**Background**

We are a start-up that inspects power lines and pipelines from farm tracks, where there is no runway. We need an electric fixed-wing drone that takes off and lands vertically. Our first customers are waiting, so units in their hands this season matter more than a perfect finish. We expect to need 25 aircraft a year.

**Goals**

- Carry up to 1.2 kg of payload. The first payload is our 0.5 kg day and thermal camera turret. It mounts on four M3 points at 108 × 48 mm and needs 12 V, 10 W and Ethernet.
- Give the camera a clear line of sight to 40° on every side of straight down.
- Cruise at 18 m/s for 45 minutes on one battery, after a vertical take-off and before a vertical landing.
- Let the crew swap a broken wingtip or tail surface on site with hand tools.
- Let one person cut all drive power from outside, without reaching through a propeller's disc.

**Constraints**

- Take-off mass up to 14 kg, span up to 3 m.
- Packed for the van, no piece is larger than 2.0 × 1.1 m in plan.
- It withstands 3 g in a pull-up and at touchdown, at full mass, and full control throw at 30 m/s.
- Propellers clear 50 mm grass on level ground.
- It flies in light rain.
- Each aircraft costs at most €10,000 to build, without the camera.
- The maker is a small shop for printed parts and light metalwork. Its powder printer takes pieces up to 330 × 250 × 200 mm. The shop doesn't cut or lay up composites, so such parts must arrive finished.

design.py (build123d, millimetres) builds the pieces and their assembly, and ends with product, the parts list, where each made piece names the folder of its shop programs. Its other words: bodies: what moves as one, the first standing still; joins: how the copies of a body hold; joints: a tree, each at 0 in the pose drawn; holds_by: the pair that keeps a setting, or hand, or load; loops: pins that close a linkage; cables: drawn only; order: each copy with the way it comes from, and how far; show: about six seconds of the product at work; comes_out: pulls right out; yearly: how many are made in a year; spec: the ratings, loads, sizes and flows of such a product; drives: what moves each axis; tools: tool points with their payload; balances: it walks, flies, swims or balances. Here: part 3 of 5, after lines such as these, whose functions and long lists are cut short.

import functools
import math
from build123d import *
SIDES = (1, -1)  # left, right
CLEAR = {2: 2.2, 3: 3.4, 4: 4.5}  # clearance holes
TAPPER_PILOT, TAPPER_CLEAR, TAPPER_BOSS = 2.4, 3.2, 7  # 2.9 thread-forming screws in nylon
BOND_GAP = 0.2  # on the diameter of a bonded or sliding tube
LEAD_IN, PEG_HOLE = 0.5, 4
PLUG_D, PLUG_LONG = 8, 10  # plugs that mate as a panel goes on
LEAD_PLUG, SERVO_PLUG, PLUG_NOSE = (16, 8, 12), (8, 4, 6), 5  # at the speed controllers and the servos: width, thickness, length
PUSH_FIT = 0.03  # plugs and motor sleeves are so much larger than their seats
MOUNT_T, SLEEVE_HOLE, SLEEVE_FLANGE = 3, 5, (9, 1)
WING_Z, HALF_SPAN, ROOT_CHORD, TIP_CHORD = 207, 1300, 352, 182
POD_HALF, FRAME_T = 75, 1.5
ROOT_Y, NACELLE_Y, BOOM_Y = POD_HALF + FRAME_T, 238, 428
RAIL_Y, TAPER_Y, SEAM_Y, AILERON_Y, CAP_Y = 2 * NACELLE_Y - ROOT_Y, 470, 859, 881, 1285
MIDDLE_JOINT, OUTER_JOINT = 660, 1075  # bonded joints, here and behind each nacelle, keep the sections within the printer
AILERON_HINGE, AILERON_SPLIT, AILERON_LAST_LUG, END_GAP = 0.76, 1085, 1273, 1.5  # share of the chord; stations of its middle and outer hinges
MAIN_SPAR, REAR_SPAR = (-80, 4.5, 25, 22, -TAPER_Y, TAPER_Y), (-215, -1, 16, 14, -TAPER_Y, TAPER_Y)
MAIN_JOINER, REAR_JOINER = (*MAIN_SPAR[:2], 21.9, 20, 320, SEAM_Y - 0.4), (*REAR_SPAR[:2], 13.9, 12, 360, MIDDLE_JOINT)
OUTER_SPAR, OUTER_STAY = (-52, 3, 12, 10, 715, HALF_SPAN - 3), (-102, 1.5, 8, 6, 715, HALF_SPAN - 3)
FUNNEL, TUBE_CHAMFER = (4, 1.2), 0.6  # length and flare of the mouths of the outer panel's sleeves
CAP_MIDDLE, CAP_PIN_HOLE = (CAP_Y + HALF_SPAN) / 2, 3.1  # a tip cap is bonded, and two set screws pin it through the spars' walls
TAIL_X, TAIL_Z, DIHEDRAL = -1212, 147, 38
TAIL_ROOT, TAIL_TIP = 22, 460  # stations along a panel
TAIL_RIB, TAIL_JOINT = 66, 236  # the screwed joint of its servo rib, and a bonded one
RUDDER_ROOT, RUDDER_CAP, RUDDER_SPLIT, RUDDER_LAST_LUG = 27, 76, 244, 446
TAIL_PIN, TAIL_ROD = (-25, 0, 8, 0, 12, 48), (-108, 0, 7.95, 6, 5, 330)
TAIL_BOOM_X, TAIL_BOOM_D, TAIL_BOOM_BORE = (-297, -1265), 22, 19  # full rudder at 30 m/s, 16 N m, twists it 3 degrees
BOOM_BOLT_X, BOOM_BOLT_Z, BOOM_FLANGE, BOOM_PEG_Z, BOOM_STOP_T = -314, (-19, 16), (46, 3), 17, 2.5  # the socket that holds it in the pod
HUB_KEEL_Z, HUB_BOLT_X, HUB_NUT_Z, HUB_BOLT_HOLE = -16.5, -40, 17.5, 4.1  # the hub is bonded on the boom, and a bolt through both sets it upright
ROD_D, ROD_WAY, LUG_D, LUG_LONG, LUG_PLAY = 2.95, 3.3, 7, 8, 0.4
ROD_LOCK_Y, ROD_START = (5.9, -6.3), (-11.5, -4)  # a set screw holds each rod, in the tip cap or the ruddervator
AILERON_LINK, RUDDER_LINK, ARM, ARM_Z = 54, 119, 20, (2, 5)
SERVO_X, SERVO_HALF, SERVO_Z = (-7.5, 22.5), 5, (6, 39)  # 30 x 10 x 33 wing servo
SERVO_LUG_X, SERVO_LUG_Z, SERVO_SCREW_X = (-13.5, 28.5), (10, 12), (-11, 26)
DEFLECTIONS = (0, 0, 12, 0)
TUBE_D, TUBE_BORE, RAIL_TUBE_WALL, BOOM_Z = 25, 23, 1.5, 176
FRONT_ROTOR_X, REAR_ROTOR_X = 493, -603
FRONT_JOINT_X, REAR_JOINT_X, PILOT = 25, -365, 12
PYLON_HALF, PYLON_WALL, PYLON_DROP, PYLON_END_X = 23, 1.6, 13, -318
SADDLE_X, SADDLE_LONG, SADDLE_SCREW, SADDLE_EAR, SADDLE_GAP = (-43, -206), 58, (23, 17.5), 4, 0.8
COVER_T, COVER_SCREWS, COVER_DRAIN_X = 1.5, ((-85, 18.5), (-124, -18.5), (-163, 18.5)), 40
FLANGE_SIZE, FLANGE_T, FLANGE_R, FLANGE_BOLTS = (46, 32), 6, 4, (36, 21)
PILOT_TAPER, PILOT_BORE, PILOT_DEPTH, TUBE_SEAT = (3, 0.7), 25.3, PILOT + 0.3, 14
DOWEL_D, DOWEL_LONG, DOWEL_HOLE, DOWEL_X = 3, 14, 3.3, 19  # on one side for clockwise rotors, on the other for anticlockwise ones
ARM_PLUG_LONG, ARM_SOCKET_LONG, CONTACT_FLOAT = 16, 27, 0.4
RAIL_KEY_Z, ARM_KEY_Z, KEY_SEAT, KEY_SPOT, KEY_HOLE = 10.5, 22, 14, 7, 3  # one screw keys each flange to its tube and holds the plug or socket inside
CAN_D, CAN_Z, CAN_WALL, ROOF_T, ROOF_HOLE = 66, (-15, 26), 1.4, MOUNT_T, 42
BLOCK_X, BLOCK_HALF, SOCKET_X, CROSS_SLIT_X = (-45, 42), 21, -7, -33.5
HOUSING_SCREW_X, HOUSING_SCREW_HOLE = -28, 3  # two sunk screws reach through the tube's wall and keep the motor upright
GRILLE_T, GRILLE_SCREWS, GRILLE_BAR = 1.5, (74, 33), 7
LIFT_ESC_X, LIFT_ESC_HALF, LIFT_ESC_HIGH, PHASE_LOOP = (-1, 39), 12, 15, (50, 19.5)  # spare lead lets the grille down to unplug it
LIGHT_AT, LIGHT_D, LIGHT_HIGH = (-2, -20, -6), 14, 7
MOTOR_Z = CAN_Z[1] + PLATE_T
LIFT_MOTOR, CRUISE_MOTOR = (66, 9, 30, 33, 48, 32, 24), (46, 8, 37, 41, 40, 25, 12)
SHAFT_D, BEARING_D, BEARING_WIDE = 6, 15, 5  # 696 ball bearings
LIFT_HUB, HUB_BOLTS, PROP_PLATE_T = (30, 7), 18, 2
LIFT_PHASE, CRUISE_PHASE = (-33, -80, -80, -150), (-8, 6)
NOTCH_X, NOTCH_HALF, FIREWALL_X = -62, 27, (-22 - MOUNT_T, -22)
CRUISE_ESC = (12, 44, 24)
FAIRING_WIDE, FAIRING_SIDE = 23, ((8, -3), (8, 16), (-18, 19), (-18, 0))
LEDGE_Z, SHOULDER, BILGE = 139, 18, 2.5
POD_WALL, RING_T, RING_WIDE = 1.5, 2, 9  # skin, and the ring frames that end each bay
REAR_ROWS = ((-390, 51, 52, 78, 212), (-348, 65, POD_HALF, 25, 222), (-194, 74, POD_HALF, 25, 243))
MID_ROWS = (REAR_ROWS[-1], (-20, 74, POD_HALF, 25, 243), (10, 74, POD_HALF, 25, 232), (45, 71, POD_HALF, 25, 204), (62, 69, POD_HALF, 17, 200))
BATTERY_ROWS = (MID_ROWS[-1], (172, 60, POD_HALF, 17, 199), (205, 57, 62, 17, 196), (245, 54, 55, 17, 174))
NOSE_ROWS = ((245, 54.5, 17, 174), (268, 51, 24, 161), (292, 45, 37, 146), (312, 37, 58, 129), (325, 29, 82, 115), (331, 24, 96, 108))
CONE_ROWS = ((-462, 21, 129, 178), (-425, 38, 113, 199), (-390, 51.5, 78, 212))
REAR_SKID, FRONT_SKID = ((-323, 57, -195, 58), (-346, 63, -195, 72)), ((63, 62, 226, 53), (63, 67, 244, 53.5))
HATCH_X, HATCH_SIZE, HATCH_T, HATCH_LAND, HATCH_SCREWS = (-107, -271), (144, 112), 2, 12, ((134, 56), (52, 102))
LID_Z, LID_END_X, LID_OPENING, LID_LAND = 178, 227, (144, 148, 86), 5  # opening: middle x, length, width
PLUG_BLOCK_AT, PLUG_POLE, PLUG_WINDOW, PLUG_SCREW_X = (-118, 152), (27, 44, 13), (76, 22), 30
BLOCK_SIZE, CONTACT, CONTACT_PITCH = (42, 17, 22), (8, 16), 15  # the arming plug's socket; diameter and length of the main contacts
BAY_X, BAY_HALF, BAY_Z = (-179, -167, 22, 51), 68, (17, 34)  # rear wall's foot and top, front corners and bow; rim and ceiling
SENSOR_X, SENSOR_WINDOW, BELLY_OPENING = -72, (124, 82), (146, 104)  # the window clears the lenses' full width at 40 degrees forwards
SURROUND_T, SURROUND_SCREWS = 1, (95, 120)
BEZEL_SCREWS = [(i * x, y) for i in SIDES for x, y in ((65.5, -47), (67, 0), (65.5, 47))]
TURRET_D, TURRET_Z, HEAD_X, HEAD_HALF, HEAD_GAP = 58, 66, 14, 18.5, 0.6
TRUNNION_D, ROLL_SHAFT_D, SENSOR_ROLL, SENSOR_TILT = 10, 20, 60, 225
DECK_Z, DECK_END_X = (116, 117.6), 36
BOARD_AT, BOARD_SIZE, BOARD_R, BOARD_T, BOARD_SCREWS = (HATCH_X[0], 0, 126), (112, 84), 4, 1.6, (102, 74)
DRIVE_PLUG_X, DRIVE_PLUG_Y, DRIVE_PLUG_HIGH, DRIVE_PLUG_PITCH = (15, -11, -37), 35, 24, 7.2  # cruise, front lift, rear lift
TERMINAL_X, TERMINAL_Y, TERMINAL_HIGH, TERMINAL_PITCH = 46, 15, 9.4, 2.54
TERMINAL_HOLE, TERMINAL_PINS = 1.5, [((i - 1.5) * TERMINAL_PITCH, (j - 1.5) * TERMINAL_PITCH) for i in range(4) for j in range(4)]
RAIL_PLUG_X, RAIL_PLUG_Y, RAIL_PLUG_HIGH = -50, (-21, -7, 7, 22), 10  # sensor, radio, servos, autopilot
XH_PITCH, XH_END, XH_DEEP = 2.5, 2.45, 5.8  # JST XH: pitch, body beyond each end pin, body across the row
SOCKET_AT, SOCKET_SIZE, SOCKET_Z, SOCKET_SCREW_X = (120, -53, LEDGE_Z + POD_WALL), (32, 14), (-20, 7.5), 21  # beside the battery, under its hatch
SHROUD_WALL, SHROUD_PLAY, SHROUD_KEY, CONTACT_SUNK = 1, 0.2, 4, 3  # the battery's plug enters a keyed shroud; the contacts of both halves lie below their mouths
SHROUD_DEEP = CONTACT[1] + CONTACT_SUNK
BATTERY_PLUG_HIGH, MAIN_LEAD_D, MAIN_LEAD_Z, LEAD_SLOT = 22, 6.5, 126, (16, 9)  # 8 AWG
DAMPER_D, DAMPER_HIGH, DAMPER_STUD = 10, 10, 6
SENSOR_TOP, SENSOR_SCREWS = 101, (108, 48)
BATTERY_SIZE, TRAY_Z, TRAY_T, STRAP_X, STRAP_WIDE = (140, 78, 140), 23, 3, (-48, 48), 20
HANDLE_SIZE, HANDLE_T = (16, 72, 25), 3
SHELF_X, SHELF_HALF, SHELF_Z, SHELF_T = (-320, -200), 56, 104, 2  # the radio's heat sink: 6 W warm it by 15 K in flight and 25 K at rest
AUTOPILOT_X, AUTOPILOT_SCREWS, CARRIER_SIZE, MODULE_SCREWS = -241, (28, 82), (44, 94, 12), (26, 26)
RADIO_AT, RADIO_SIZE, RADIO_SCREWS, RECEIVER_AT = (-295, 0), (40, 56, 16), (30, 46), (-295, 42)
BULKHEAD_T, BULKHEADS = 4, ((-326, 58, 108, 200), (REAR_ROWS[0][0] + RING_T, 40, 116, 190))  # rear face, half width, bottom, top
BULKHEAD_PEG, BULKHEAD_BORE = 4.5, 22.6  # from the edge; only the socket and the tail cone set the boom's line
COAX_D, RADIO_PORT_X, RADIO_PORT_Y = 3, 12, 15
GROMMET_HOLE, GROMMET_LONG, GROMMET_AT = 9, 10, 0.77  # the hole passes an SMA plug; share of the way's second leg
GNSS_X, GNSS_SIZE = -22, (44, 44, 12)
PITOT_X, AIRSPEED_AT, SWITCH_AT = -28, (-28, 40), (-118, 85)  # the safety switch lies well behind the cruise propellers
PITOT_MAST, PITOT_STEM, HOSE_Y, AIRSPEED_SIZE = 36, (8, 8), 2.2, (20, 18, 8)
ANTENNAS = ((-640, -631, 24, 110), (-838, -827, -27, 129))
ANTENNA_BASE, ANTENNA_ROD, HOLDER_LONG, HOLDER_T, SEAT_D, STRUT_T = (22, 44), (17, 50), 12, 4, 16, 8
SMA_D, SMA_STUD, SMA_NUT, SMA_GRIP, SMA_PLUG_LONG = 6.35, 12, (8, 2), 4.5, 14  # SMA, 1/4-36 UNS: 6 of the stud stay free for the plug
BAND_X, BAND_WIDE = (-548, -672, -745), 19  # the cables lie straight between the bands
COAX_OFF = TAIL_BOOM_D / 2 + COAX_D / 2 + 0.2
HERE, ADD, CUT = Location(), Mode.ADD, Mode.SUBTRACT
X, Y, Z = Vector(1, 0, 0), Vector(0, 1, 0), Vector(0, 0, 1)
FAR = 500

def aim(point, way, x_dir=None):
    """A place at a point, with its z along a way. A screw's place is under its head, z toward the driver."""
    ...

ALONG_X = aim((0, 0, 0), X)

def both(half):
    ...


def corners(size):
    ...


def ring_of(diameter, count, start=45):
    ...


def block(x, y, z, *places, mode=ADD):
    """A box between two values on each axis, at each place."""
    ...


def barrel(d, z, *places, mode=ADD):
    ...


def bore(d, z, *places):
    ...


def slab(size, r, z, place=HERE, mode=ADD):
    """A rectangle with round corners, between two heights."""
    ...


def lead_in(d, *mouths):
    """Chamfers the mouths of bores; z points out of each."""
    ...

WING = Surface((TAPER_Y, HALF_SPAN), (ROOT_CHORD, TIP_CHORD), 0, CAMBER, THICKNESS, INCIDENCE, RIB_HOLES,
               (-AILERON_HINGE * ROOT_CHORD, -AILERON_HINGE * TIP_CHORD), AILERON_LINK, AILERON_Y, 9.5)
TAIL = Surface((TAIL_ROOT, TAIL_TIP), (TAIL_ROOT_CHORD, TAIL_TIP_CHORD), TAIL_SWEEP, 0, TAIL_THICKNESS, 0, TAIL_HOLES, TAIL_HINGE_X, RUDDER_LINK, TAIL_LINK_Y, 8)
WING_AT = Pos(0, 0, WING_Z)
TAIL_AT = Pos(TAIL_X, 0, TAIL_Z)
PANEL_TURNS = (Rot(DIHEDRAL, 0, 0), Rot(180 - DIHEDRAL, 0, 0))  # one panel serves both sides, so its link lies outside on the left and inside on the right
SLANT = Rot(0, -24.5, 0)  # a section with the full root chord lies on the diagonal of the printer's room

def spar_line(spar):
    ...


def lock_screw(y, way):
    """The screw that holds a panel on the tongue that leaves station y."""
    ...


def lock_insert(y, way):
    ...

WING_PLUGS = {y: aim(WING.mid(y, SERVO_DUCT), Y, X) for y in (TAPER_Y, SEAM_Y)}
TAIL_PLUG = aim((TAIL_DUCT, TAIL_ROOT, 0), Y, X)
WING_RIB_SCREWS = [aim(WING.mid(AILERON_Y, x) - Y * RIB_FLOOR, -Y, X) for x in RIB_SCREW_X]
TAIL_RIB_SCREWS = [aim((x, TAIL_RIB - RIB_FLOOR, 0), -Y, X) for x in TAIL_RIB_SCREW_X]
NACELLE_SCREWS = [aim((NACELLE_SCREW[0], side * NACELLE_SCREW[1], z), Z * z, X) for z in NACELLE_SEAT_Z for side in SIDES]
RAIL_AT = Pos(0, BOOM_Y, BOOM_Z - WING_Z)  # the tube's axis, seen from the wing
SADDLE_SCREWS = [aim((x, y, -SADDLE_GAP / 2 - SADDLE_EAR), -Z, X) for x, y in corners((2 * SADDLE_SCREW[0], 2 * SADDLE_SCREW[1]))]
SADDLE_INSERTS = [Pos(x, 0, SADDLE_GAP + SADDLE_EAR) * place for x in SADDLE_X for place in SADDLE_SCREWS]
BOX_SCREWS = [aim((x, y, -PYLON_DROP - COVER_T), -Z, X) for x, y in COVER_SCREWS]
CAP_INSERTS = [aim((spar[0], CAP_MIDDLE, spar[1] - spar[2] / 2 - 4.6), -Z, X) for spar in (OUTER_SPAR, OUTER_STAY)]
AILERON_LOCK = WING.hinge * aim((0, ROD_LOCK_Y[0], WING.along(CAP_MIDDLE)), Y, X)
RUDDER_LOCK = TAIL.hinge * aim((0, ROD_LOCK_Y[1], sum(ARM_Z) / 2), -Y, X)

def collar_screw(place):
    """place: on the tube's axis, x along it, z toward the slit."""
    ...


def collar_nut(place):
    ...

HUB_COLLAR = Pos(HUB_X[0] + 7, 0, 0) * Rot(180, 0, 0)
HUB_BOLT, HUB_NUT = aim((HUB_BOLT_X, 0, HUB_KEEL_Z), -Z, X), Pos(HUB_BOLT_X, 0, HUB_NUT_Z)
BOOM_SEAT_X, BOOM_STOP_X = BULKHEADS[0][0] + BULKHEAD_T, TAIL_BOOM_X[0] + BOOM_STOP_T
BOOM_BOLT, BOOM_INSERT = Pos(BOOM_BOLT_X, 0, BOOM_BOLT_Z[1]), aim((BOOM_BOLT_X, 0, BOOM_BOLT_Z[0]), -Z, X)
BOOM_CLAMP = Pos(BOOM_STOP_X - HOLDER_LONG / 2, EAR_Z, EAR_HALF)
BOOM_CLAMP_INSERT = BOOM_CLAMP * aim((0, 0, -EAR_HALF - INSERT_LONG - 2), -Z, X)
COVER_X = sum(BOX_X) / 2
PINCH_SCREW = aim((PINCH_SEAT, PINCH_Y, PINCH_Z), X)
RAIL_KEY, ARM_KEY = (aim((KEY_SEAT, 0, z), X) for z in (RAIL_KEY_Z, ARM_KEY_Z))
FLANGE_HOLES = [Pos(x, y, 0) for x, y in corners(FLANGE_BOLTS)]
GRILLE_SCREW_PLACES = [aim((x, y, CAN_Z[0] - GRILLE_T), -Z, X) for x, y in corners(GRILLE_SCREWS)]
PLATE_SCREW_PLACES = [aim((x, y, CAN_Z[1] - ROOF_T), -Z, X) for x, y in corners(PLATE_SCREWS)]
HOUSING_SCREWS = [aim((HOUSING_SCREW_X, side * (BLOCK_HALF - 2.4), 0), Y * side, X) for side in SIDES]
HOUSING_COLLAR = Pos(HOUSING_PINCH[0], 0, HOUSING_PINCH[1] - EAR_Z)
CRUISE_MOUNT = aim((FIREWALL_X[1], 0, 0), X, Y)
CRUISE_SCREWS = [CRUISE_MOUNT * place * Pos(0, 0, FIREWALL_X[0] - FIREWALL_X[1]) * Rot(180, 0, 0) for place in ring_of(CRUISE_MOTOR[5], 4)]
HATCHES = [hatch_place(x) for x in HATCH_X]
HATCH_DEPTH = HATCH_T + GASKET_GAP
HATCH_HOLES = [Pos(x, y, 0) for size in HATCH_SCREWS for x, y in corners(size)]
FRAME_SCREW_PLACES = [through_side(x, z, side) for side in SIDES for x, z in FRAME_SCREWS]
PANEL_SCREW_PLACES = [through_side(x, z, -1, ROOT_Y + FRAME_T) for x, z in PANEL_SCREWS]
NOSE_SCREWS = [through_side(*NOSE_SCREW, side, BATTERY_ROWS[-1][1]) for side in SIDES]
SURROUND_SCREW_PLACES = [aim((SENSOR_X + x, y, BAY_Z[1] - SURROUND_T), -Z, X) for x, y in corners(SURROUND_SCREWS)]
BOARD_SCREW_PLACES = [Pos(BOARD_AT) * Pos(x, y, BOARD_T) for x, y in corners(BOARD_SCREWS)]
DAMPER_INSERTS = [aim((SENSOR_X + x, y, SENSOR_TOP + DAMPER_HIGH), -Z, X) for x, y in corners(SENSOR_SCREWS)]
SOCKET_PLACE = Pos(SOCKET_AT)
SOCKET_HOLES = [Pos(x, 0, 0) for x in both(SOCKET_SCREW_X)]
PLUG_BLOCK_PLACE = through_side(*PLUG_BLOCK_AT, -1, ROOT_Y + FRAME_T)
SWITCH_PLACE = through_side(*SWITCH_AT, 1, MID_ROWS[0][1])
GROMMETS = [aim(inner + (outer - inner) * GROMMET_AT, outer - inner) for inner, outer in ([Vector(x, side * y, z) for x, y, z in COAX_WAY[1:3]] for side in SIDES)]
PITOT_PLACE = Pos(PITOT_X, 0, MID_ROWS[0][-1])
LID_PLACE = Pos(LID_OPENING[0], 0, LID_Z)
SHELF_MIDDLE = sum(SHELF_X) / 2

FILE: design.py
def bulkhead(x, half, z0, z1):
    """Flat, about the tail boom's axis."""
    with BuildPart() as piece:
        with BuildSketch():
            with Locations((0, (z0 + z1) / 2 - TAIL_Z)):
                RectangleRounded(2 * half, z1 - z0, 12)
            Circle(BULKHEAD_BORE / 2, mode=CUT)
            with GridLocations(2 * (half - BULKHEAD_PEG), 0, 2, 1):
                Circle(PEG_HOLE / 2, mode=CUT)
            if half > 50:
                with GridLocations(0, 2 * BOOM_PEG_Z, 1, 2):
                    Circle(PEG_HOLE / 2, mode=CUT)
                with Locations((0, 8)), GridLocations(72, 0, 2, 1):
                    SlotOverall(56, 20, rotation=90, mode=CUT)
        extrude(amount=BULKHEAD_T)
    return piece.part


def make_front_bulkhead():
    return bulkhead(*BULKHEADS[0])


def make_rear_bulkhead():
    return bulkhead(*BULKHEADS[1])


def make_power_board():
    with BuildPart() as piece:
        slab(BOARD_SIZE, BOARD_R, (0, BOARD_T))
        bore(3.2, (0, BOARD_T), *[Pos(x, y, 0) for x, y in corners(BOARD_SCREWS)])
        bore(4.5, (0, BOARD_T), *[Pos(x + dx, y, 0) for x in DRIVE_PLUG_X for dx, y in corners((DRIVE_PLUG_PITCH, 2 * DRIVE_PLUG_Y))])  # XT60 pins
        bore(TERMINAL_HOLE, (0, BOARD_T), *[Pos(TERMINAL_X + x, middle + y, 0) for middle in both(TERMINAL_Y) for x, y in TERMINAL_PINS])
    return piece.part


# ---------------------------------------------------------------- bought parts, to catalogue sizes


def make_tube(d, inside, long, cross_holes=(), across=X, edge=0.3):
    """cross_holes: diameter and height of each."""
    with BuildPart() as piece:
        barrel(d, (0, long))
        chamfer(piece.edges().filter_by(GeomType.CIRCLE), edge)
        if inside:
            bore(inside, (0, long))
        for hole, z in cross_holes:
            bore(hole, both(d), aim((0, 0, z), across))
    return piece.part


def make_spar(spar):
    pinned = [(CAP_PIN_HOLE, CAP_MIDDLE - spar[4])] if spar[5] > CAP_Y else []
    return make_tube(spar[2], spar[3], spar[5] - spar[4], pinned, Y, TUBE_CHAMFER)


def make_arm_tube(long):
    return make_tube(TUBE_D, TUBE_BORE, long, [(KEY_HOLE, ARM_KEY_Z - TUBE_SEAT), (HOUSING_SCREW_HOLE, long + HOUSING_SCREW_X - SOCKET_X)])


def make_tail_boom():
    holes = [(HUB_BOLT_HOLE, x - TAIL_BOOM_X[1]) for x in (TAIL_X + HUB_BOLT_X, BOOM_BOLT_X)]
    return make_tube(TAIL_BOOM_D, TAIL_BOOM_BORE, TAIL_BOOM_X[0] - TAIL_BOOM_X[1], holes, edge=TUBE_CHAMFER)


def make_screw(d, long, head, high, key):
    with BuildPart() as piece:
        barrel(d, (-long, 0))
        if head:
            barrel(head, (0, high))
            fillet(piece.faces().sort_by(Axis.Z)[-1].edges(), high * (0.1 if high >= d else 0.6))
        with BuildSketch(Plane.XY.offset(high)):
            RegularPolygon(key / 2, 6, major_radius=False)
        extrude(amount=-0.55 * (high or d), mode=CUT)
    return piece.part


def make_cap_screw(d, long):
    """ISO 4762."""
    return make_screw(d, long, *{2: (3.8, 2, 1.5), 3: (5.5, 3, 2.5), 4: (7, 4, 3)}[d])


def make_tapping_screw(d, long):
    return make_screw(d, long, *{2.2: (4.2, 1.8, 1.5), 2.9: (5.5, 2.4, 2)}[d])


def make_nut(d, across, high):
    with BuildPart() as piece:
        with BuildSketch():
            RegularPolygon(across / 2, 6, major_radius=False)
            Circle(d / 2, mode=CUT)
        extrude(amount=high)
    return piece.part


def make_insert(d, long):
    with BuildPart() as piece:
        barrel(d + 1, (-long, 0))
        bore(d, (-long, 0))
    return piece.part


def make_motor_sleeve():
    with BuildPart() as piece:
        barrel(SLEEVE_HOLE + PUSH_FIT, (-MOUNT_T, 0))
        barrel(SLEEVE_FLANGE[0], (0, SLEEVE_FLANGE[1]))
        bore(CLEAR[3], (-MOUNT_T, SLEEVE_FLANGE[1]))
    return piece.part


THUMB_LONG = 16


def make_thumbscrew():
    """DIN 653, M4."""
    with BuildPart() as piece:
        barrel(16, (0, 3.5))
        chamfer(piece.edges().filter_by(GeomType.CIRCLE), 0.4)
        barrel(4, (-THUMB_LONG, 0))
    return piece.part


def bearing_heights(motor):
    return 1, motor[2] - 4 - BEARING_WIDE


def stack(motor):
    """A stator's laminations: root and tip radius of the teeth, from and to."""
    return motor[0] / 2 - 15 + 3 * (motor[6] < 24), motor[0] / 2 - 4.3, motor[1] + 3, motor[2] - 7


def make_stator(motor):
    """Base, bearing tube and toothed core. Four M3 on the bolt circle."""
    root, tip, low, high = stack(motor)
    with BuildPart() as piece:
        barrel(motor[4], (0, 3.5))
        barrel(motor[5] + 6, (0, 7.5))
        barrel(BEARING_D + 4, (0, motor[2] - 4))
        with BuildSketch(Plane.XY.offset(low)):
            Circle(root)
            with PolarLocations((root + tip) / 2 - 0.5, motor[6]):
                Rectangle(tip - root + 1, 2)
        extrude(amount=high - low)
        bore(BEARING_D - 2, (0, motor[2]))
        bore(BEARING_D, (0, 1 + BEARING_WIDE))
        bore(BEARING_D, (bearing_heights(motor)[1], motor[2]))
        bore(3, (0, 6.5), *ring_of(motor[5], 4))
    return piece.part


def make_winding(motor):
    """A coil on each tooth, and the ring of leads that joins them."""
    root, tip, low, high = stack(motor)
    wide, teeth = 2 * math.pi * (root + 1) / motor[6] - 0.7, [Rot(0, 0, 360 * k / motor[6]) for k in range(motor[6])]
    with BuildPart() as piece:
        barrel(2 * root + 6, (low - 3, low - 1))
        bore(2 * root + 1, (0, high))
        block((root + 1, tip - 1), both(wide / 2), (low - 2, high + 2), *teeth)
        block((root, tip), both(1), (low, high), *teeth, mode=CUT)
    return piece.part


def make_bearing():
    with BuildPart() as piece:
        barrel(BEARING_D, (0, BEARING_WIDE))
        bore(SHAFT_D + 0.04, (0, BEARING_WIDE))
        with BuildSketch(Plane.XY, Plane.XY.offset(BEARING_WIDE)):  # the shields lie below the rings' faces
            Circle(BEARING_D / 2 - 1.1)
            Circle(SHAFT_D / 2 + 1.3, mode=CUT)
        extrude(amount=0.4, both=True, mode=CUT)
    return piece.part


def make_bell(motor, hub, stud):
    """Bell, magnets and shaft."""
    d, low, high, seat = motor[:4]
    with BuildPart() as piece:
        barrel(d, (low, high))
        chamfer(piece.faces().sort_by(Axis.Z)[-1].edges(), 2)
        bore(d - 3.6, (low, high - 2.5))
        bore(d / 6, (high - 3, high), *ring_of(0.68 * d, 6))
        poles = motor[6] * 7 // 6
        block((d / 2 - 3.8, d / 2 - 1.5), both(1.2 * (d - 8) / poles), stack(motor)[2:], *[Rot(0, 0, 360 * k / poles) for k in range(poles)])
        barrel(hub, (high - 3.5, seat))
        barrel(SHAFT_D, (0.2, seat + stud))
        barrel(SHAFT_D + 2.4, (0.2, 0.95))
        barrel(SHAFT_D + 2.4, (high - 3.95, high))
        if motor is LIFT_MOTOR:
            bore(3, (seat - 6, seat), *ring_of(HUB_BOLTS, 2, 0))
    return piece.part


def blade_section(r, chord, thick, twist, z):
    """A cambered lens: an arched back and a nearly flat face."""
    at = Plane.YZ.offset(r).location * Pos(0, z) * Rot(0, 0, twist)
    ends = [(at * Pos(side * chord / 2, -0.2 * thick)).position for side in SIDES]
    return Wire([Edge.make_spline([ends[0], (at * Pos(0, k * thick)).position, ends[1]], parameters=[0, 1, 2]) for k in (0.5, -0.5)])


def make_propeller(blade, hub, count, hand):
    """Thrust along z. hand 1 turns anticlockwise about z."""
    pitch, rows = blade
    twist = lambda r: min(math.degrees(math.atan(pitch / (2 * math.pi * r))), 32 if count == 3 else 18 if r > hub[0] else 8)
    one = Solid.make_loft([blade_section(r, chord, thick, hand * twist(r), hub[1] / 2) for r, chord, thick in rows], ruled=True)
    with BuildPart() as piece:
        barrel(hub[0], (0, hub[1]))
        for k in range(count):
            add(one.rotate(Axis.Z, 360 * k / count))
        bore(SHAFT_D + 0.1, (0, hub[1]))
        if count == 2:
            bore(3.2, (0, hub[1]), *ring_of(HUB_BOLTS, 2, 0))
    return piece.part


def plug_nose(size, place=HERE, mode=ADD):
    """The nose of a lead's plug, keyed by one clipped corner, or its socket."""
    more = PUSH_FIT / 2 if mode == ADD else 0
    x, y = size[0] / 2 - 1.5 + more, size[1] / 2 - 1 + more
    with BuildSketch(Plane(place)) as nose:
        Polygon((-x, -y), (x, -y), (x, 0), (x - y, y), (-x, y), align=None)
    extrude(nose.sketch, amount=-PLUG_NOSE, mode=mode)


def make_lead_plug(size):
    with BuildPart() as piece:
        slab(size[:2], 1, (0, size[2]))
        plug_nose(size)
    return piece.part

SERVO_SOCKET = Pos(8, 0, SERVO_Z[1])


def make_servo_case():
    with BuildPart() as piece:
        block(SERVO_X, both(SERVO_HALF), SERVO_Z)
        fillet(piece.edges().filter_by(Axis.Z), 1)
        block(SERVO_LUG_X, both(SERVO_HALF - 1), SERVO_LUG_Z)
        bore(2.4, SERVO_LUG_Z, *[Pos(x, 0, 0) for x in SERVO_SCREW_X])
        bore(5.06, (SERVO_Z[0], SERVO_Z[0] + 8))
        plug_nose(SERVO_PLUG, SERVO_SOCKET, CUT)
    return piece.part


def make_servo_arm():
    """The 25-tooth output shaft with its aluminium arm."""
    with BuildPart() as piece:
        with BuildSketch(Plane.XY.offset(ARM_Z[0])):
            Circle(4)
            Polygon((-4, 0), (4, 0), (3, ARM), (-3, ARM), align=None)
            with Locations((0, ARM)):
                Circle(3)
                Circle(1, mode=CUT)
        extrude(amount=ARM_Z[1] - ARM_Z[0])
        barrel(5, (ARM_Z[1], SERVO_Z[0] + 7.95))
    return piece.part


BALL_D = 4.8


def make_pushrod(long):
    ends = [HERE, Pos(long, 0, 0)]
    with BuildPart() as piece:
        barrel(2, (3, long - 3), ALONG_X)
        for x in ((3, 15), (long - 15, long - 3)):
            barrel(3.2, x, ALONG_X)
        barrel(7, both(1.4), *ends)
        with Locations(*ends):
            Sphere(BALL_D / 2 + 0.03, mode=CUT)
    return piece.part


def make_link_ball():
    with BuildPart() as piece:
        Sphere(BALL_D / 2)
        barrel(3.4, both(ARM_Z[0]))
        block(both(5), both(5), both(ARM_Z[0]), mode=Mode.INTERSECT)
        bore(2.05, both(5))
    return piece.part


def make_case(size, r=2):
    """A sealed electronic unit that stands on z = 0."""
    with BuildPart() as piece:
        slab(size[:2], r, (0, size[2]))
        chamfer(piece.faces().sort_by(Axis.Z)[-1].edges(), 0.6)
    return piece.part


def make_rail_plug(ways):
    """A JST XH board socket with its plug; the pins lie along y."""
    return make_case((XH_DEEP, (ways - 1) * XH_PITCH + 2 * XH_END, RAIL_PLUG_HIGH), 0.8)


def controller_socket(high, way):
    """The mouth of a socket on top of a speed controller: way 1 for the motor, -1 for the supply."""
    return aim((way * (PLUG_NOSE + 1), 0, high + LEAD_PLUG[1] / 2), X * way, Y)


def make_controller(long, wide, high, ways):
    """A speed controller: heat spreader on z = 0, fins and sockets on top."""
    with BuildPart() as piece:
        slab((long, wide), 1.5, (0, high))
        block(both(long / 2 - 3), both(0.6), (high - 2.5, high), *[Pos(0, y, 0) for y in both(wide / 2 - 2)], mode=CUT)
        block(both(PLUG_NOSE + 1), both(LEAD_PLUG[0] / 2), (high, high + LEAD_PLUG[1]))
        for way in ways:
            plug_nose(LEAD_PLUG, controller_socket(high, way), CUT)
    return piece.part


def keyed_nose(more, mode):
    with BuildSketch() as nose:
        Circle(2.7 + more)
        with Locations((0, 4 + more)):
            Rectangle(8, 4, mode=CUT)
    extrude(nose.sketch, amount=-6 - more, mode=mode)


def make_panel_plug():
    with BuildPart() as piece:
        barrel(PLUG_D, (0, PLUG_LONG))
        keyed_nose(0, ADD)
    return piece.part


def make_panel_socket():
    with BuildPart() as piece:
        barrel(PLUG_D, (-PLUG_LONG, 0))
        keyed_nose(0.15, CUT)
        lead_in(5.7, HERE)
    return piece.part


# Diameter, length and place of two pins for power and two for the signal. At the rear stations plug and socket are turned over, so no arm fits the other end.
ARM_PINS = ((4.5, 6, (0, 6)), (4.5, 6, (0, -2)), (1.5, 4.5, (-4.5, -7)), (1.5, 4.5, (4.5, -7)))


def key_pilots(z):
    bore(TAPPER_PILOT, (3.5, TUBE_D), *[aim((0, 0, z), X * way) for way in SIDES])


def make_arm_plug():
    with BuildPart() as piece:
        barrel(TUBE_BORE - BOND_GAP, (0, ARM_PLUG_LONG))
        for d, long, at in ARM_PINS:
            barrel(d, (-long, 0), Pos(at))
        chamfer([edge for edge in piece.edges().filter_by(GeomType.CIRCLE) if abs(edge.arc_center.Z) > 1], 0.4)
        key_pilots(ARM_KEY_Z - PILOT)
    return piece.part


def make_arm_socket():
    """Its sprung contacts float behind these funnels."""
    with BuildPart() as piece:
        barrel(TUBE_D - 2 * RAIL_TUBE_WALL - BOND_GAP, (-ARM_SOCKET_LONG, 0))
        chamfer(piece.edges().group_by(Axis.Z)[0], LEAD_IN)
        for d, long, at in ARM_PINS:
            bore(d + 2 * CONTACT_FLOAT, (-long - 1, 0), Pos(at))
            lead_in(d + 2 * CONTACT_FLOAT, Pos(at))
        key_pilots(-PILOT - RAIL_KEY_Z)
    return piece.part


def make_light():
    with BuildPart() as piece:
        barrel(LIGHT_D, (-LIGHT_HIGH, 0))
        fillet(piece.faces().sort_by(Axis.Z)[0].edges(), 4)
    return piece.part


def make_battery():
    """The pack, with a carrying handle across its top."""
    long, wide, high = BATTERY_SIZE
    with BuildPart() as piece:
        slab((HANDLE_SIZE[1], 2 * HANDLE_SIZE[2]), 9, both(HANDLE_SIZE[0] / 2), aim((0, 0, high), X, Y))
        slab((HANDLE_SIZE[1] - 2 * HANDLE_T, 2 * (HANDLE_SIZE[2] - HANDLE_T)), 9 - HANDLE_T, both(HANDLE_SIZE[0]), aim((0, 0, high), X, Y), CUT)
        block(both(long / 2), both(wide / 2), (0, high))
        fillet([edge for edge in piece.edges() if edge.length > wide - 1], 2.5)
    return piece.part


def make_strap():
    """Hook-and-loop webbing round the battery and its tray. It stays threaded under the tray, and buckles on top."""
    size = (BATTERY_SIZE[1], BATTERY_SIZE[2] + TRAY_T)
    at = aim((0, 0, size[1] / 2), X, Y)
    with BuildPart() as piece:
        slab([v + 2.4 for v in size], 1.5, both(STRAP_WIDE / 2), at)
        block(both(STRAP_WIDE / 2 + 2), (-8, 8), (size[1], size[1] + 4))
        block(both(size[0] / 2), both(size[1] / 2), both(STRAP_WIDE), at, mode=CUT)
    return piece.part


def contacts(z, mode, more=0):
    barrel(CONTACT[0] + more, z, *[Pos(x, 0, 0) for x in both(CONTACT_PITCH / 2)], mode=mode)


def shroud_plan(less, z, mode):
    """The inside of the battery socket's shroud, smaller by so much all round. Two clipped corners key it from the mouth down."""
    (x, y), clip = (size / 2 - SHROUD_WALL - less for size in SOCKET_SIZE), SHROUD_KEY
    with BuildSketch(Plane.XY.offset(z[0])) as outline:
        Polygon((-x, -y), (x - clip, -y), (x, clip - y), (x, y - clip), (x - clip, y), (-x, y), align=None)
        fillet(outline.vertices(), SHROUD_WALL - less)
    extrude(outline.sketch, amount=z[1] - z[0], mode=mode)


def make_battery_socket():
    """The aircraft's half has the pins, inside a shroud. Its two leads leave by the rear end."""
    floor, tips = SOCKET_Z[1] - SHROUD_DEEP, SOCKET_Z[1] - CONTACT_SUNK
    with BuildPart() as piece:
        slab((2 * SOCKET_SCREW_X + 8, SOCKET_SIZE[1] + 1), 3, (0, 2.5))
        slab(SOCKET_SIZE, 2, SOCKET_Z)
        shroud_plan(0, (floor, SOCKET_Z[1]), CUT)
        contacts((floor, tips), ADD, PUSH_FIT)
        chamfer(piece.edges().filter_by(GeomType.CIRCLE).filter_by_position(Axis.Z, tips - LEAD_IN, tips + LEAD_IN), LEAD_IN)
        bore(TAPPER_CLEAR, (0, 3), *SOCKET_HOLES)
    return piece.part


def make_battery_plug():
    """It hangs on the battery's leads and is always live, so its contacts are sleeves sunk in an insulating nose. It is pinched by its ribbed ends."""
    with BuildPart() as piece:
        slab(SOCKET_SIZE, 2, (0, BATTERY_PLUG_HIGH))
        block(both(0.8), both(SOCKET_SIZE[1]), both(1), *[Pos(x, 0, z) for x in both(SOCKET_SIZE[0] / 2) for z in (7, 11, 15, 19)], mode=CUT)
        shroud_plan(SHROUD_PLAY, (SHROUD_PLAY - SHROUD_DEEP, 0), ADD)
        chamfer(piece.edges().group_by(Axis.Z)[0], LEAD_IN)
        contacts((-SHROUD_DEEP, 0), CUT)
        contacts((-SHROUD_DEEP, CONTACT_SUNK - SHROUD_DEEP), CUT, 2 * SHROUD_PLAY)
    return piece.part


PLUG_BLOCK_HOLES = [Pos(side * PLUG_SCREW_X, 0, 0) for side in SIDES]


def make_arming_block():
    """The socket behind the side panel, with sunk contacts. Its two leads leave by the front end."""
    with BuildPart() as piece:
        slab((2 * PLUG_SCREW_X + 10, BLOCK_SIZE[1]), 3, (-6, 0))
        slab(BLOCK_SIZE[:2], 3, (-BLOCK_SIZE[2], 0))
        contacts((-CONTACT[1], 0), CUT)
        lead_in(CONTACT[0], *[Pos(x, 0, 0) for x in both(CONTACT_PITCH / 2)])
        bore(3, (-6, 0), *PLUG_BLOCK_HOLES)
    return piece.part


def make_arming_plug():
    """It bridges the socket through the main fuse. The tips of its sprung pins meet first, through a resistor that charges the capacitors."""
    wide, high, deep = PLUG_POLE
    with BuildPart() as piece:
        block(both(wide / 2 - 0.5), both(high / 2), (0, deep), *[Pos(k * wide, 0, 0) for k in (-1, 0, 1)])
        chamfer(piece.edges().group_by(Axis.Z)[-1], 1.5)
        block(both(1.5 * wide - 1), both(high / 2 - 0.5), (0, deep - 3))
        contacts((-CONTACT[1], 0), ADD, PUSH_FIT)
        chamfer(piece.edges().group_by(Axis.Z)[0], LEAD_IN)
        bore(7, (0, 2.5), *PLUG_BLOCK_HOLES)
    return piece.part


def make_damper(waist):
    """A rubber or gel bobbin: M3 stud below, M3 thread above."""
    with BuildPart() as piece:
        barrel(DAMPER_D, (0, DAMPER_HIGH))
        with Locations((0, 0, DAMPER_HIGH / 2)):
            Torus(waist / 2 + 3, 3, mode=CUT)
        barrel(3, (-DAMPER_STUD, 0))
        bore(3, (DAMPER_HIGH - 5, DAMPER_HIGH))
    return piece.part


TILT_AXIS = aim((HEAD_X, 0, 0), Y, X)


def make_yoke():
    """The drum that rolls in the cradle, with a fork for the camera head."""
    r, shaft, slot = TURRET_D / 2, ROLL_SHAFT_D / 2, both(HEAD_HALF + HEAD_GAP)
    with BuildPart() as piece:
        with BuildSketch() as side:
            Polygon((-46.5, 0), (43, 0), (43, r), (-10, r), (-10, r - 3), (-16, r - 3), (-16, r), (-38, r), (-38, shaft), (-46.5, shaft), align=None)
            fillet(side.vertices().filter_by(lambda v: v.X > 40 and v.Y > 1), 16)
            fillet(side.vertices().filter_by(lambda v: v.X < -30 and v.Y > 20), 3)
        revolve(axis=Axis.X)
        bore(TURRET_D + 2 * HEAD_GAP, slot, TILT_AXIS)
        block((-10, FAR), slot, both(FAR), mode=CUT)
        bore(TRUNNION_D + 0.06, both(HEAD_HALF + 6), TILT_AXIS)
    return piece.part


def make_turret():
    """The camera head, stowed with its day and thermal lenses turned up into the cradle."""
    r = TURRET_D / 2
    with BuildPart() as piece:
        with BuildSketch():
            with BuildLine():
                rim = math.sqrt(r * r - HEAD_HALF * HEAD_HALF)
                Polyline((rim, HEAD_HALF), (0, HEAD_HALF), (0, -HEAD_HALF), (rim, -HEAD_HALF))
                ThreePointArc((rim, -HEAD_HALF), (r, 0), (rim, HEAD_HALF))
            make_face()
        revolve(axis=Axis.Y)
        barrel(TRUNNION_D, both(HEAD_HALF + 5.9), aim((0, 0, 0), Y))
        bore(32, (r - 5, r + 1))
        for d, x in ((11, -8), (15, 6.5)):
            bore(d, (r - 7, r), Pos(x, 0, 0))
    return piece.part


def make_cradle():
    top = SENSOR_TOP - TURRET_Z
    with BuildPart() as piece:
        slab((94, 74), 4, (-14, top - 3))
        slab([size + 10 for size in SENSOR_SCREWS], 5, (top - 3, top))
        block(both(44), both(TURRET_D / 2 + 1), (-20, TURRET_D / 2 + 2), mode=CUT)
        bore(ROLL_SHAFT_D + 0.06, (-46.6, 0), ALONG_X)
        bore(CLEAR[3], (top - 3, top), *[Pos(x, y, 0) for x, y in corners(SENSOR_SCREWS)])
    return piece.part


MODULE_HOLES = [Pos(x, y, 0) for x, y in corners(MODULE_SCREWS)]


def make_carrier():
    """The autopilot's carrier, with its rows of sockets."""
    long, wide, high = CARRIER_SIZE
    with BuildPart() as piece:
        slab((long, wide), 4, (0, 3))
        slab((long - 2, wide - 22), 2, (0, high))
        block(both(2.2), both(5), (high - 4, high), *[Pos(x, side * 28, 0) for x in (-16, -8, 0, 8, 16) for side in SIDES], mode=CUT)
        bore(CLEAR[3], (0, 3), *[Pos(x, y, 0) for x, y in corners(AUTOPILOT_SCREWS)])
        bore(CLEAR[2], (0, high), *MODULE_HOLES)
    return piece.part


def make_autopilot():
    with BuildPart() as piece:
        block(both(19), both(19), (0, 22))
        chamfer(piece.edges().filter_by(Axis.Z), 5)
        bore(2, (0, 6), *MODULE_HOLES)
    return piece.part


RADIO_HOLES = [Pos(x, y, 0) for x, y in corners(RADIO_SCREWS)]


def make_radio():
    with BuildPart() as piece:
        slab(RADIO_SIZE[:2], 2, (0, RADIO_SIZE[2]))
        block((-18, 2), both(1), (RADIO_SIZE[2] - 3, RADIO_SIZE[2]), *[Pos(0, y, 0) for y in range(-24, 25, 6)], mode=CUT)
        barrel(8, (0, RADIO_SIZE[2] + 10), *[Pos(RADIO_PORT_X, side * RADIO_PORT_Y, 0) for side in SIDES])  # SMA plugs
        bore(3, (0, 6), *RADIO_HOLES)
    return piece.part


def make_pitot():
    """Total pressure enters at the tip and static pressure by four holes behind it; each has a nipple under the stem."""
    tube, nipples = aim((0, 0, PITOT_MAST), X), [Pos(0, y, -PITOT_STEM[1]) for y in both(HOSE_Y)]
    with BuildPart() as piece:
        barrel(PITOT_STEM[0], (-PITOT_STEM[1], 0))
        barrel(13, (0, 1.5))
        barrel(6, (0, PITOT_MAST + 2.5))
        barrel(4, (0, 55), tube)
        barrel(2.4, (-6, 0), *nipples)
        bore(1.2, (-6, 0), *nipples)
        bore(1.2, (45, 55), tube)
        bore(0.8, (0.8, 3), *[tube * aim((0, 0, 35), way) for way in (X, Y, -X, -Y)])
    return piece.part


def make_airspeed_sensor():
    with BuildPart() as piece:
        add(make_case(AIRSPEED_SIZE))
        barrel(2.4, (0, AIRSPEED_SIZE[2] + 5), *[Pos(0, y - 2, 0) for y in both(HOSE_Y)])
    return piece.part


def make_switch():
    with BuildPart() as piece:
        barrel(12, (-18, 0))
        barrel(14, (0, 1.5))
        barrel(9, (0, 3))
    return piece.part


def make_grommet():
    """As it is before it is pushed into its hole."""
    with BuildPart() as piece:
        barrel(GROMMET_HOLE + 1, (-GROMMET_LONG, -1))
        barrel(GROMMET_HOLE + 3, (-GROMMET_LONG - 1.5, -GROMMET_LONG))
        bore(COAX_D, (-GROMMET_LONG - 1.5, 0))
    return piece.part


def make_antenna_base():
    with BuildPart() as piece:
        barrel(ANTENNA_BASE[0], (-ANTENNA_BASE[1], 0))
        chamfer(piece.edges().filter_by(GeomType.CIRCLE), 1.5)
        barrel(SMA_D, (0, SMA_STUD))
    return piece.part


def make_antenna_plug():
    """An SMA plug, crimped on its cable."""
    with BuildPart() as piece:
        with BuildSketch():
            RegularPolygon(SMA_NUT[0] / 2, 6, major_radius=False)
        extrude(amount=7)
        barrel(4.5, (7, SMA_PLUG_LONG))
        bore(SMA_D, (0, SMA_GRIP))
    return piece.part


def make_antenna_rod():
    with BuildPart() as piece:
        barrel(ANTENNA_ROD[0], (-ANTENNA_BASE[1] - ANTENNA_ROD[1], -ANTENNA_BASE[1]))
        fillet(piece.faces().sort_by(Axis.Z)[0].edges(), 3)
    return piece.part


def make_band():
    """Tape round the tail boom and the coaxial cables beside it."""
    with BuildPart() as piece:
        for more, mode in ((0.7, ADD), (0, CUT)):
            with BuildSketch(Plane.YZ):
                Circle(TAIL_BOOM_D / 2 + more)
                SlotCenterToCenter(2 * COAX_OFF, COAX_D + 1.2 + 2 * more)
            extrude(amount=BAND_WIDE / 2, both=True, mode=mode)
    return piece.part


# ---------------------------------------------------------------- where the copies stand


def on_wing(side, y, x=0, turn=HERE):
    return WING_AT * Pos(x, side * y, 0) * turn


def on_tail(y, x=0):
    return [TAIL_AT * turn * Pos(x, y, 0) for turn in PANEL_TURNS]


def sided(place, side):
    """A place on the left wing, or its mirror image."""
    plane, flip = Plane(WING_AT * place), lambda v: Vector(v.X, side * v.Y, v.Z)
    return aim(flip(plane.origin), flip(plane.z_dir), flip(plane.x_dir))


def spar_place(spar, side=1):
    return sided(spar_line(spar) * Pos(0, 0, spar[4]), side)


def each(outer, inner):
    return [a * b for a in outer for b in inner]


def on_flange(x, y, way):
    return aim((x, y, BOOM_Z), X * way, Z.cross(X * way))


FLIP = Rot(180, 0, 0)
ARMS = [(way, side) for way in SIDES for side in SIDES]  # front left, front right, rear left, rear right
JOINT_X, ROTOR_X = {1: FRONT_JOINT_X, -1: REAR_JOINT_X}, {1: FRONT_ROTOR_X, -1: REAR_ROTOR_X}
ARM_TUBE_LONG = {way: abs(ROTOR_X[way] - JOINT_X[way]) + SOCKET_X - TUBE_SEAT for way in SIDES}
BOOMS = [Pos(0, side * BOOM_Y, BOOM_Z) for side in SIDES]
HOUSINGS = [Pos(ROTOR_X[way], side * BOOM_Y, BOOM_Z) * Rot(0, 0, 90 - 90 * way) for way, side in ARMS]
LIFT_STATORS = each(HOUSINGS, [Pos(0, 0, MOTOR_Z)])
LIFT_BELLS = [Pos(place.position) * Rot(0, 0, phase) for place, phase in zip(LIFT_STATORS, LIFT_PHASE)]
LIFT_PROPELLERS = each(LIFT_BELLS, [Pos(0, 0, LIFT_MOTOR[3])])
NACELLES = [on_wing(side, NACELLE_Y) for side in SIDES]
CRUISE_STATORS = each(NACELLES, [CRUISE_MOUNT])
CRUISE_BELLS = [place * Rot(0, 0, phase) for place, phase in zip(CRUISE_STATORS, CRUISE_PHASE)]
RAIL_FLANGES = [on_flange(JOINT_X[way], side * BOOM_Y, -way) for way, side in ARMS]
ARM_FLANGES = [on_flange(JOINT_X[way], side * BOOM_Y, way) for way, side in ARMS]
HINGES = [sided(WING.hinge, side) for side in SIDES] + [TAIL_AT * turn * TAIL.hinge for turn in PANEL_TURNS]
DOWN = (1, -1, 1, 1)  # the right wing's hinge frame is a mirror image
LINKS = [Pos(long, 0, 0) for long in (AILERON_LINK, RUDDER_LINK) for _ in SIDES]
SERVOS = [place * link for place, link in zip(HINGES, LINKS)]
SWINGS = [place * Rot(0, 0, angle) * place.inverse() for place, angle in zip(HINGES, DEFLECTIONS)]
HORN_BALLS = [place * Rot(0, 0, angle) * Pos(0, down * ARM, 0) * Rot(0, 0, -angle) for place, down, angle in zip(HINGES, DOWN, DEFLECTIONS)]
ARM_BALLS = [place * link for place, link in zip(HORN_BALLS, LINKS)]
HINGE_RODS = (WING.along(HALF_SPAN) - 1 - ROD_START[0], TAIL.along(TAIL_TIP) - 1 - ROD_START[1])
ROD_LOCKS = [*[sided(AILERON_LOCK, side) for side in SIDES], *[swing * place * RUDDER_LOCK for swing, place in zip(SWINGS[2:], on_tail(0))]]
HOLDERS = [Pos(ring_x, 0, TAIL_Z) for ring_x, *_ in ANTENNAS]
COLLARS = [*each(HOUSINGS, [HOUSING_COLLAR]), TAIL_AT * HUB_COLLAR, *HOLDERS]
PANEL_PLUGS = [*[sided(place, side) for side in SIDES for place in WING_PLUGS.values()], *each(on_tail(0), [TAIL_PLUG])]
ARM_PLUGS = [place * Pos(0, 0, PILOT) * Rot(0, 0, 90 - 90 * way) for place, (way, _) in zip(ARM_FLANGES, ARMS)]
LIFT_CONTROLLERS = each(HOUSINGS, [Pos(sum(LIFT_ESC_X) / 2, 0, CAN_Z[0])])
CRUISE_CONTROLLERS = [place * aim((NOTCH_X, 0, 4), X, Y * side) for place, side in zip(NACELLES, SIDES)]
MOTOR_SLEEVES = [*each(HOUSINGS, PLATE_SCREW_PLACES), *each(NACELLES, CRUISE_SCREWS)]
BOOM_AT = Pos(0, 0, TAIL_Z)
LOCKS = [(side, lock) for side in SIDES for lock in ((TAPER_Y, 1), (SEAM_Y, -1))]
BOARD = Pos(BOARD_AT) * Pos(0, 0, BOARD_T)
RAIL_PLUGS = [BOARD * Pos(RAIL_PLUG_X, y, 0) for y in RAIL_PLUG_Y]
SHELF_TOP = SHELF_Z + SHELF_T
CARRIER = Pos(AUTOPILOT_X, 0, SHELF_TOP + DAMPER_HIGH)
CARRIER_FEET = [CARRIER * Pos(x, y, 0) for x, y in corners(AUTOPILOT_SCREWS)]
UPRIGHT = Rot(90, 0, 0)  # a flat piece whose y is the aircraft's z, its thickness toward -y

PLACES = {
    "Mid bay": [Pos(MID_ROWS[0][0], 0, 0)],
    "Wing deck": [Pos(MID_ROWS[0][0], 0, LEDGE_Z)],
    "Rear bay": [Pos(REAR_ROWS[-1][0], 0, 0)],
    "Tail cone": [Pos(CONE_ROWS[-1][0], 0, 0)],
    "Battery bay": [Pos(BATTERY_ROWS[0][0], 0, 0)],
    "Nose": [Pos(NOSE_ROWS[0][0], 0, 0)],
    "Battery hatch": [LID_PLACE],
    "Battery gasket": [LID_PLACE],
    "Hatch": HATCHES,
    "Hatch gasket": each(HATCHES, [Pos(0, 0, -HATCH_DEPTH)]),
    "Side frame": [Pos(0, y, 0) * UPRIGHT for y in (ROOT_Y, -POD_HALF)],
    "Side panel": [Pos(0, -ROOT_Y, 0) * UPRIGHT],
    "Sensor surround": [Pos(SENSOR_X, 0, BAY_Z[1] - SURROUND_T)],
    "Sensor bezel": [Pos(SENSOR_X, 0, BAY_Z[1])],
    "Rear skid": [Pos(REAR_SKID[0][0], 0, 0)],
    "Front skid": [Pos(FRONT_SKID[0][0], 0, 0)],
    "Rear pad": [Pos(REAR_SKID[0][0], 0, 0)],
    "Front pad": [Pos(FRONT_SKID[0][0], 0, 0)],
    "Battery tray": [Pos(LID_OPENING[0], 0, TRAY_Z)],
    "Avionics shelf": [Pos(SHELF_MIDDLE, 0, SHELF_Z)],
    "Front bulkhead": [aim((BULKHEADS[0][0], 0, TAIL_Z), X, Y)],
    "Rear bulkhead": [aim((BULKHEADS[1][0], 0, TAIL_Z), X, Y)],
    "Power board": [Pos(BOARD_AT)],
    "Centre section port": each(NACELLES, [SLANT]),
    "Centre section starboard": each(NACELLES, [SLANT]),
    "Root fairing": [on_wing(side, ROOT_Y + 0.3 + FAIRING_WIDE / 2) for side in SIDES],
    "Nacelle": NACELLES,
    **{f"{hand} {name}": [on_wing(side, *where)] for hand, side in (("Left", 1), ("Right", -1)) for name, where in {
        "rail": (BOOM_Y, 0, SLANT), "middle root": (TAPER_Y, 0, SLANT), "middle tip": (MIDDLE_JOINT,), "servo rib": (SEAM_Y,), "outer root": (SEAM_Y,),
        "outer tip": (OUTER_JOINT,), "tip cap": (CAP_Y,), "aileron root": (AILERON_Y + END_GAP, WING.pivot.X), "aileron tip": (AILERON_SPLIT, WING.pivot.X)}.items()},
    "Rail tube": each(BOOMS, [Pos(REAR_JOINT_X - PILOT, 0, 0)]),
    "Saddle cap": each(BOOMS, [Pos(SADDLE_X[1], 0, 0)]),
    "Saddle leg": each(BOOMS, [Pos(SADDLE_X[0], 0, 0)]),
    "Rail cover": [BOOMS[0] * Pos(COVER_X, 0, -PYLON_DROP - COVER_T), BOOMS[1] * Pos(COVER_X, 0, -PYLON_DROP) * FLIP],
    "Rail flange": RAIL_FLANGES,
    "Arm flange": ARM_FLANGES[0::3],
    "Arm flange CCW": ARM_FLANGES[1:3],
    "Lift housing": HOUSINGS,
    "Grille": each(HOUSINGS, [Pos(0, 0, CAN_Z[0] - GRILLE_T)]),
    "Motor plate": each(HOUSINGS, [Pos(0, 0, CAN_Z[1])]),
    "Propeller plate": each(LIFT_PROPELLERS, [Pos(0, 0, LIFT_HUB[1])]),
    "Tail hub": [TAIL_AT],
    "Boom socket": [BOOM_AT * Pos(BOOM_SEAT_X, 0, 0)],
    "Tail root rib": on_tail(TAIL_ROOT),
    "Tail panel root": on_tail(TAIL_RIB),
    "Tail panel tip": on_tail(TAIL_JOINT),
    **{f"Ruddervator {name}": [swing * place for swing, place in zip(SWINGS[2:], on_tail(y, TAIL.pivot.X))]
       for name, y in (("cap", RUDDER_ROOT), ("root", RUDDER_CAP), ("tip", RUDDER_SPLIT))},
    "Long antenna holder": HOLDERS[:1],
    "Short antenna holder": HOLDERS[1:],
    # spars, tubes and pins
    "Main spar": [spar_place(MAIN_SPAR)],
    "Rear spar": [spar_place(REAR_SPAR)],
    **{name: [spar_place(spar, side) for side in SIDES]
       for name, spar in (("Main joiner", MAIN_JOINER), ("Rear joiner", REAR_JOINER), ("Outer spar", OUTER_SPAR), ("Outer stay", OUTER_STAY))},
    **{name: each(on_tail(spar[4]), [spar_line(spar)]) for name, spar in (("Tail pin", TAIL_PIN), ("Tail rod", TAIL_ROD), ("Rod plug", TAIL_ROD))},
    "Front arm tube": each(ARM_FLANGES[:2], [Pos(0, 0, TUBE_SEAT)]),
    "Rear arm tube": each(ARM_FLANGES[2:], [Pos(0, 0, TUBE_SEAT)]),
    "Tail boom": [aim((TAIL_BOOM_X[1], 0, TAIL_Z), X, Z)],
    "Aileron hinge rod": each(HINGES[:2], [Pos(0, 0, ROD_START[0])]),
    "Ruddervator hinge rod": each(HINGES[2:], [Pos(0, 0, ROD_START[1])]),
    # drives
    "Lift stator": LIFT_STATORS,
    "Lift winding": LIFT_STATORS,
    "Lift bearing": each(LIFT_STATORS, [Pos(0, 0, z) for z in bearing_heights(LIFT_MOTOR)]),
    "Lift bell": LIFT_BELLS,
    "Lift propeller CW": LIFT_PROPELLERS[0::3],
    "Lift propeller CCW": LIFT_PROPELLERS[1:3],
    "Lift controller": LIFT_CONTROLLERS,
    "Navigation light": each(HOUSINGS[:2], [Pos(LIGHT_AT)]),
    "Cruise stator": CRUISE_STATORS,
    "Cruise winding": CRUISE_STATORS,
    "Cruise bearing": each(CRUISE_STATORS, [Pos(0, 0, z) for z in bearing_heights(CRUISE_MOTOR)]),
    "Cruise bell": CRUISE_BELLS,
    "Cruise propeller CCW": [CRUISE_BELLS[0] * Pos(0, 0, CRUISE_MOTOR[3])],
    "Cruise propeller CW": [CRUISE_BELLS[1] * Pos(0, 0, CRUISE_MOTOR[3])],
    "Cruise controller": CRUISE_CONTROLLERS,
    "Servo case": SERVOS,
    "Servo arm": [place * Rot(0, 0, 90 - 90 * down + angle) for place, down, angle in zip(SERVOS, DOWN, DEFLECTIONS)],
    "Aileron pushrod": HORN_BALLS[:2],
    "Aileron link ball": HORN_BALLS[:2] + ARM_BALLS[:2],
    "Ruddervator pushrod": HORN_BALLS[2:],
    "Ruddervator link ball": HORN_BALLS[2:] + ARM_BALLS[2:],
    # electrics
    "Battery": [Pos(LID_OPENING[0], 0, TRAY_Z + TRAY_T)],
    "Battery strap": [Pos(LID_OPENING[0] + x, 0, TRAY_Z) for x in STRAP_X],
    "Battery socket": [SOCKET_PLACE],
    "Battery plug": [SOCKET_PLACE * Pos(0, 0, SOCKET_Z[1])],
    "Arming block": [PLUG_BLOCK_PLACE * Pos(0, 0, -FRAME_T)],
    "Arming plug": [PLUG_BLOCK_PLACE],
    "Phase plug": [*each(LIFT_CONTROLLERS, [controller_socket(LIFT_ESC_HIGH, 1)]), *each(CRUISE_CONTROLLERS, [controller_socket(CRUISE_ESC[0], 1)])],
    "Controller plug": each(LIFT_CONTROLLERS, [controller_socket(LIFT_ESC_HIGH, -1)]),
    "Servo plug": each(SERVOS, [SERVO_SOCKET]),
    "Drive plug": [BOARD * Pos(x, side * DRIVE_PLUG_Y, 0) for side in SIDES for x in DRIVE_PLUG_X],
    "Battery terminal": [BOARD * Pos(TERMINAL_X, side * TERMINAL_Y, 0) for side in SIDES],
    "Payload plug": RAIL_PLUGS[:2],
    "Rail plug": [RAIL_PLUGS[2]],
    "Autopilot plug": [RAIL_PLUGS[3]],
    "Panel socket": PANEL_PLUGS,
    "Panel plug": PANEL_PLUGS,
    "Arm socket": ARM_PLUGS,
    "Arm plug": ARM_PLUGS,
    "Damper": DAMPER_INSERTS,
    "Gel damper": each(CARRIER_FEET, [Pos(0, 0, -DAMPER_HIGH)]),
    "Sensor cradle": [Pos(SENSOR_X, 0, TURRET_Z)],
    "Sensor yoke": [Pos(SENSOR_X, 0, TURRET_Z)],
    "Sensor turret": [Pos(SENSOR_X + HEAD_X, 0, TURRET_Z)],
    "Autopilot carrier": [CARRIER],
    "Autopilot": [CARRIER * Pos(0, 0, CARRIER_SIZE[2])],
    "Radio": [Pos(*RADIO_AT, SHELF_TOP)],
    "Receiver": [Pos(*RECEIVER_AT, SHELF_TOP)],
    "Satellite receiver": [HATCHES[1] * Pos(GNSS_X, 0, 0.6 - HATCH_T) * FLIP],
    "Airspeed sensor": [Pos(*AIRSPEED_AT, DECK_Z[1])],
    "Pitot tube": [PITOT_PLACE],
    "Safety switch": [SWITCH_PLACE],
    "Switch nut": [SWITCH_PLACE * Pos(0, 0, -POD_WALL) * FLIP],
    "Coax grommet": GROMMETS,
    "Antenna base": [Pos(at) for _, *at in ANTENNAS],
    "Antenna rod": [Pos(at) for _, *at in ANTENNAS],

    "Antenna plug": [Pos(x, y, z + SMA_STUD - SMA_GRIP) for _, x, y, z in ANTENNAS],
    "Cable band": [Pos(x, 0, TAIL_Z) for x in BAND_X],
    # fastenings
    "Frame screw": FRAME_SCREW_PLACES,
    "Panel screw": PANEL_SCREW_PLACES,
    "Nose screw": NOSE_SCREWS,
    "Surround screw": SURROUND_SCREW_PLACES,
    "Bezel screw": [Pos(SENSOR_X + x, y, BAY_Z[1] - SURROUND_T) * FLIP for x, y in BEZEL_SCREWS],
    "Board screw": BOARD_SCREW_PLACES,
    "Socket screw": each([SOCKET_PLACE * Pos(0, 0, 2.5)], SOCKET_HOLES),
    "Cover screw": [sided(RAIL_AT * place, side) for side in SIDES for place in BOX_SCREWS],
    "Nacelle screw": each(NACELLES, NACELLE_SCREWS),
    "Grille screw": each(HOUSINGS, GRILLE_SCREW_PLACES),
    "Servo screw": each(SERVOS, [Pos(x, 0, SERVO_LUG_Z[1]) for x in SERVO_SCREW_X]),
    "Rib screw": [*[sided(place, side) for side in SIDES for place in WING_RIB_SCREWS], *each(on_tail(0), TAIL_RIB_SCREWS)],
    "Housing screw": each(HOUSINGS, HOUSING_SCREWS),
    "Hatch screw": each(HATCHES, HATCH_HOLES),
    "Hatch insert": each(each(HATCHES, [Pos(0, 0, -HATCH_DEPTH)]), HATCH_HOLES),
    "Damper insert": DAMPER_INSERTS,
    "Damper screw": [*each(DAMPER_INSERTS, [Pos(0, 0, DAMPER_HIGH + 3)]), *each(CARRIER_FEET, [Pos(0, 0, 3)])],
    "Module screw": each([CARRIER], each(MODULE_HOLES, [FLIP])),
    "Damper nut": each(CARRIER_FEET, [Pos(0, 0, -DAMPER_HIGH - SHELF_T) * FLIP]),
    "Block screw": each([PLUG_BLOCK_PLACE], PLUG_BLOCK_HOLES),
    "Radio screw": each([Pos(*RADIO_AT, SHELF_Z)], each(RADIO_HOLES, [FLIP])),
    "Saddle screw": each(each(BOOMS, [Pos(x, 0, 0) for x in SADDLE_X]), SADDLE_SCREWS),
    "Saddle insert": each(BOOMS, SADDLE_INSERTS),
    "Lock screw": [sided(lock_screw(*lock), side) for side, lock in LOCKS],
    "Lock insert": [sided(lock_insert(*lock), side) for side, lock in LOCKS],
    "Cap insert": [sided(place, side) for side in SIDES for place in CAP_INSERTS],
    "Cap set screw": [sided(place * Pos(0, 0, 0.4), side) for side in SIDES for place in CAP_INSERTS],
    "Rod insert": ROD_LOCKS,
    "Rod set screw": [place * Pos(0, 0, 4 + ROD_D / 2 - abs(ROD_LOCK_Y[k // 2])) for k, place in enumerate(ROD_LOCKS)],
    "Pinch screw": each(RAIL_FLANGES + ARM_FLANGES, [PINCH_SCREW]),
    "Key screw": [*each(RAIL_FLANGES, [RAIL_KEY]), *each(ARM_FLANGES, [ARM_KEY])],
    "Flange dowel": [place * Pos(way * side * DOWEL_X, 0, -FLANGE_T) for place, (way, side) in zip(ARM_FLANGES, ARMS)],
    "Flange bolt": each(ARM_FLANGES, each(FLANGE_HOLES, [Pos(0, 0, FLANGE_T)])),
    "Collar screw": [collar_screw(place) for place in COLLARS],
    "Collar nut": [collar_nut(place) for place in COLLARS],
    "Tail bolt": [TAIL_AT * HUB_BOLT],
    "Tail nut": [TAIL_AT * HUB_NUT],
    "Boom bolt": [BOOM_AT * BOOM_BOLT],
    "Boom insert": [BOOM_AT * BOOM_INSERT],
    "Boom clamp screw": [BOOM_AT * BOOM_CLAMP],
    "Boom clamp insert": [BOOM_AT * BOOM_CLAMP_INSERT],
    "Motor sleeve": MOTOR_SLEEVES,
    "Plate screw": each(MOTOR_SLEEVES[:16], [Pos(0, 0, SLEEVE_FLANGE[1])]),
    "Firewall screw": each(MOTOR_SLEEVES[16:], [Pos(0, 0, SLEEVE_FLANGE[1])]),
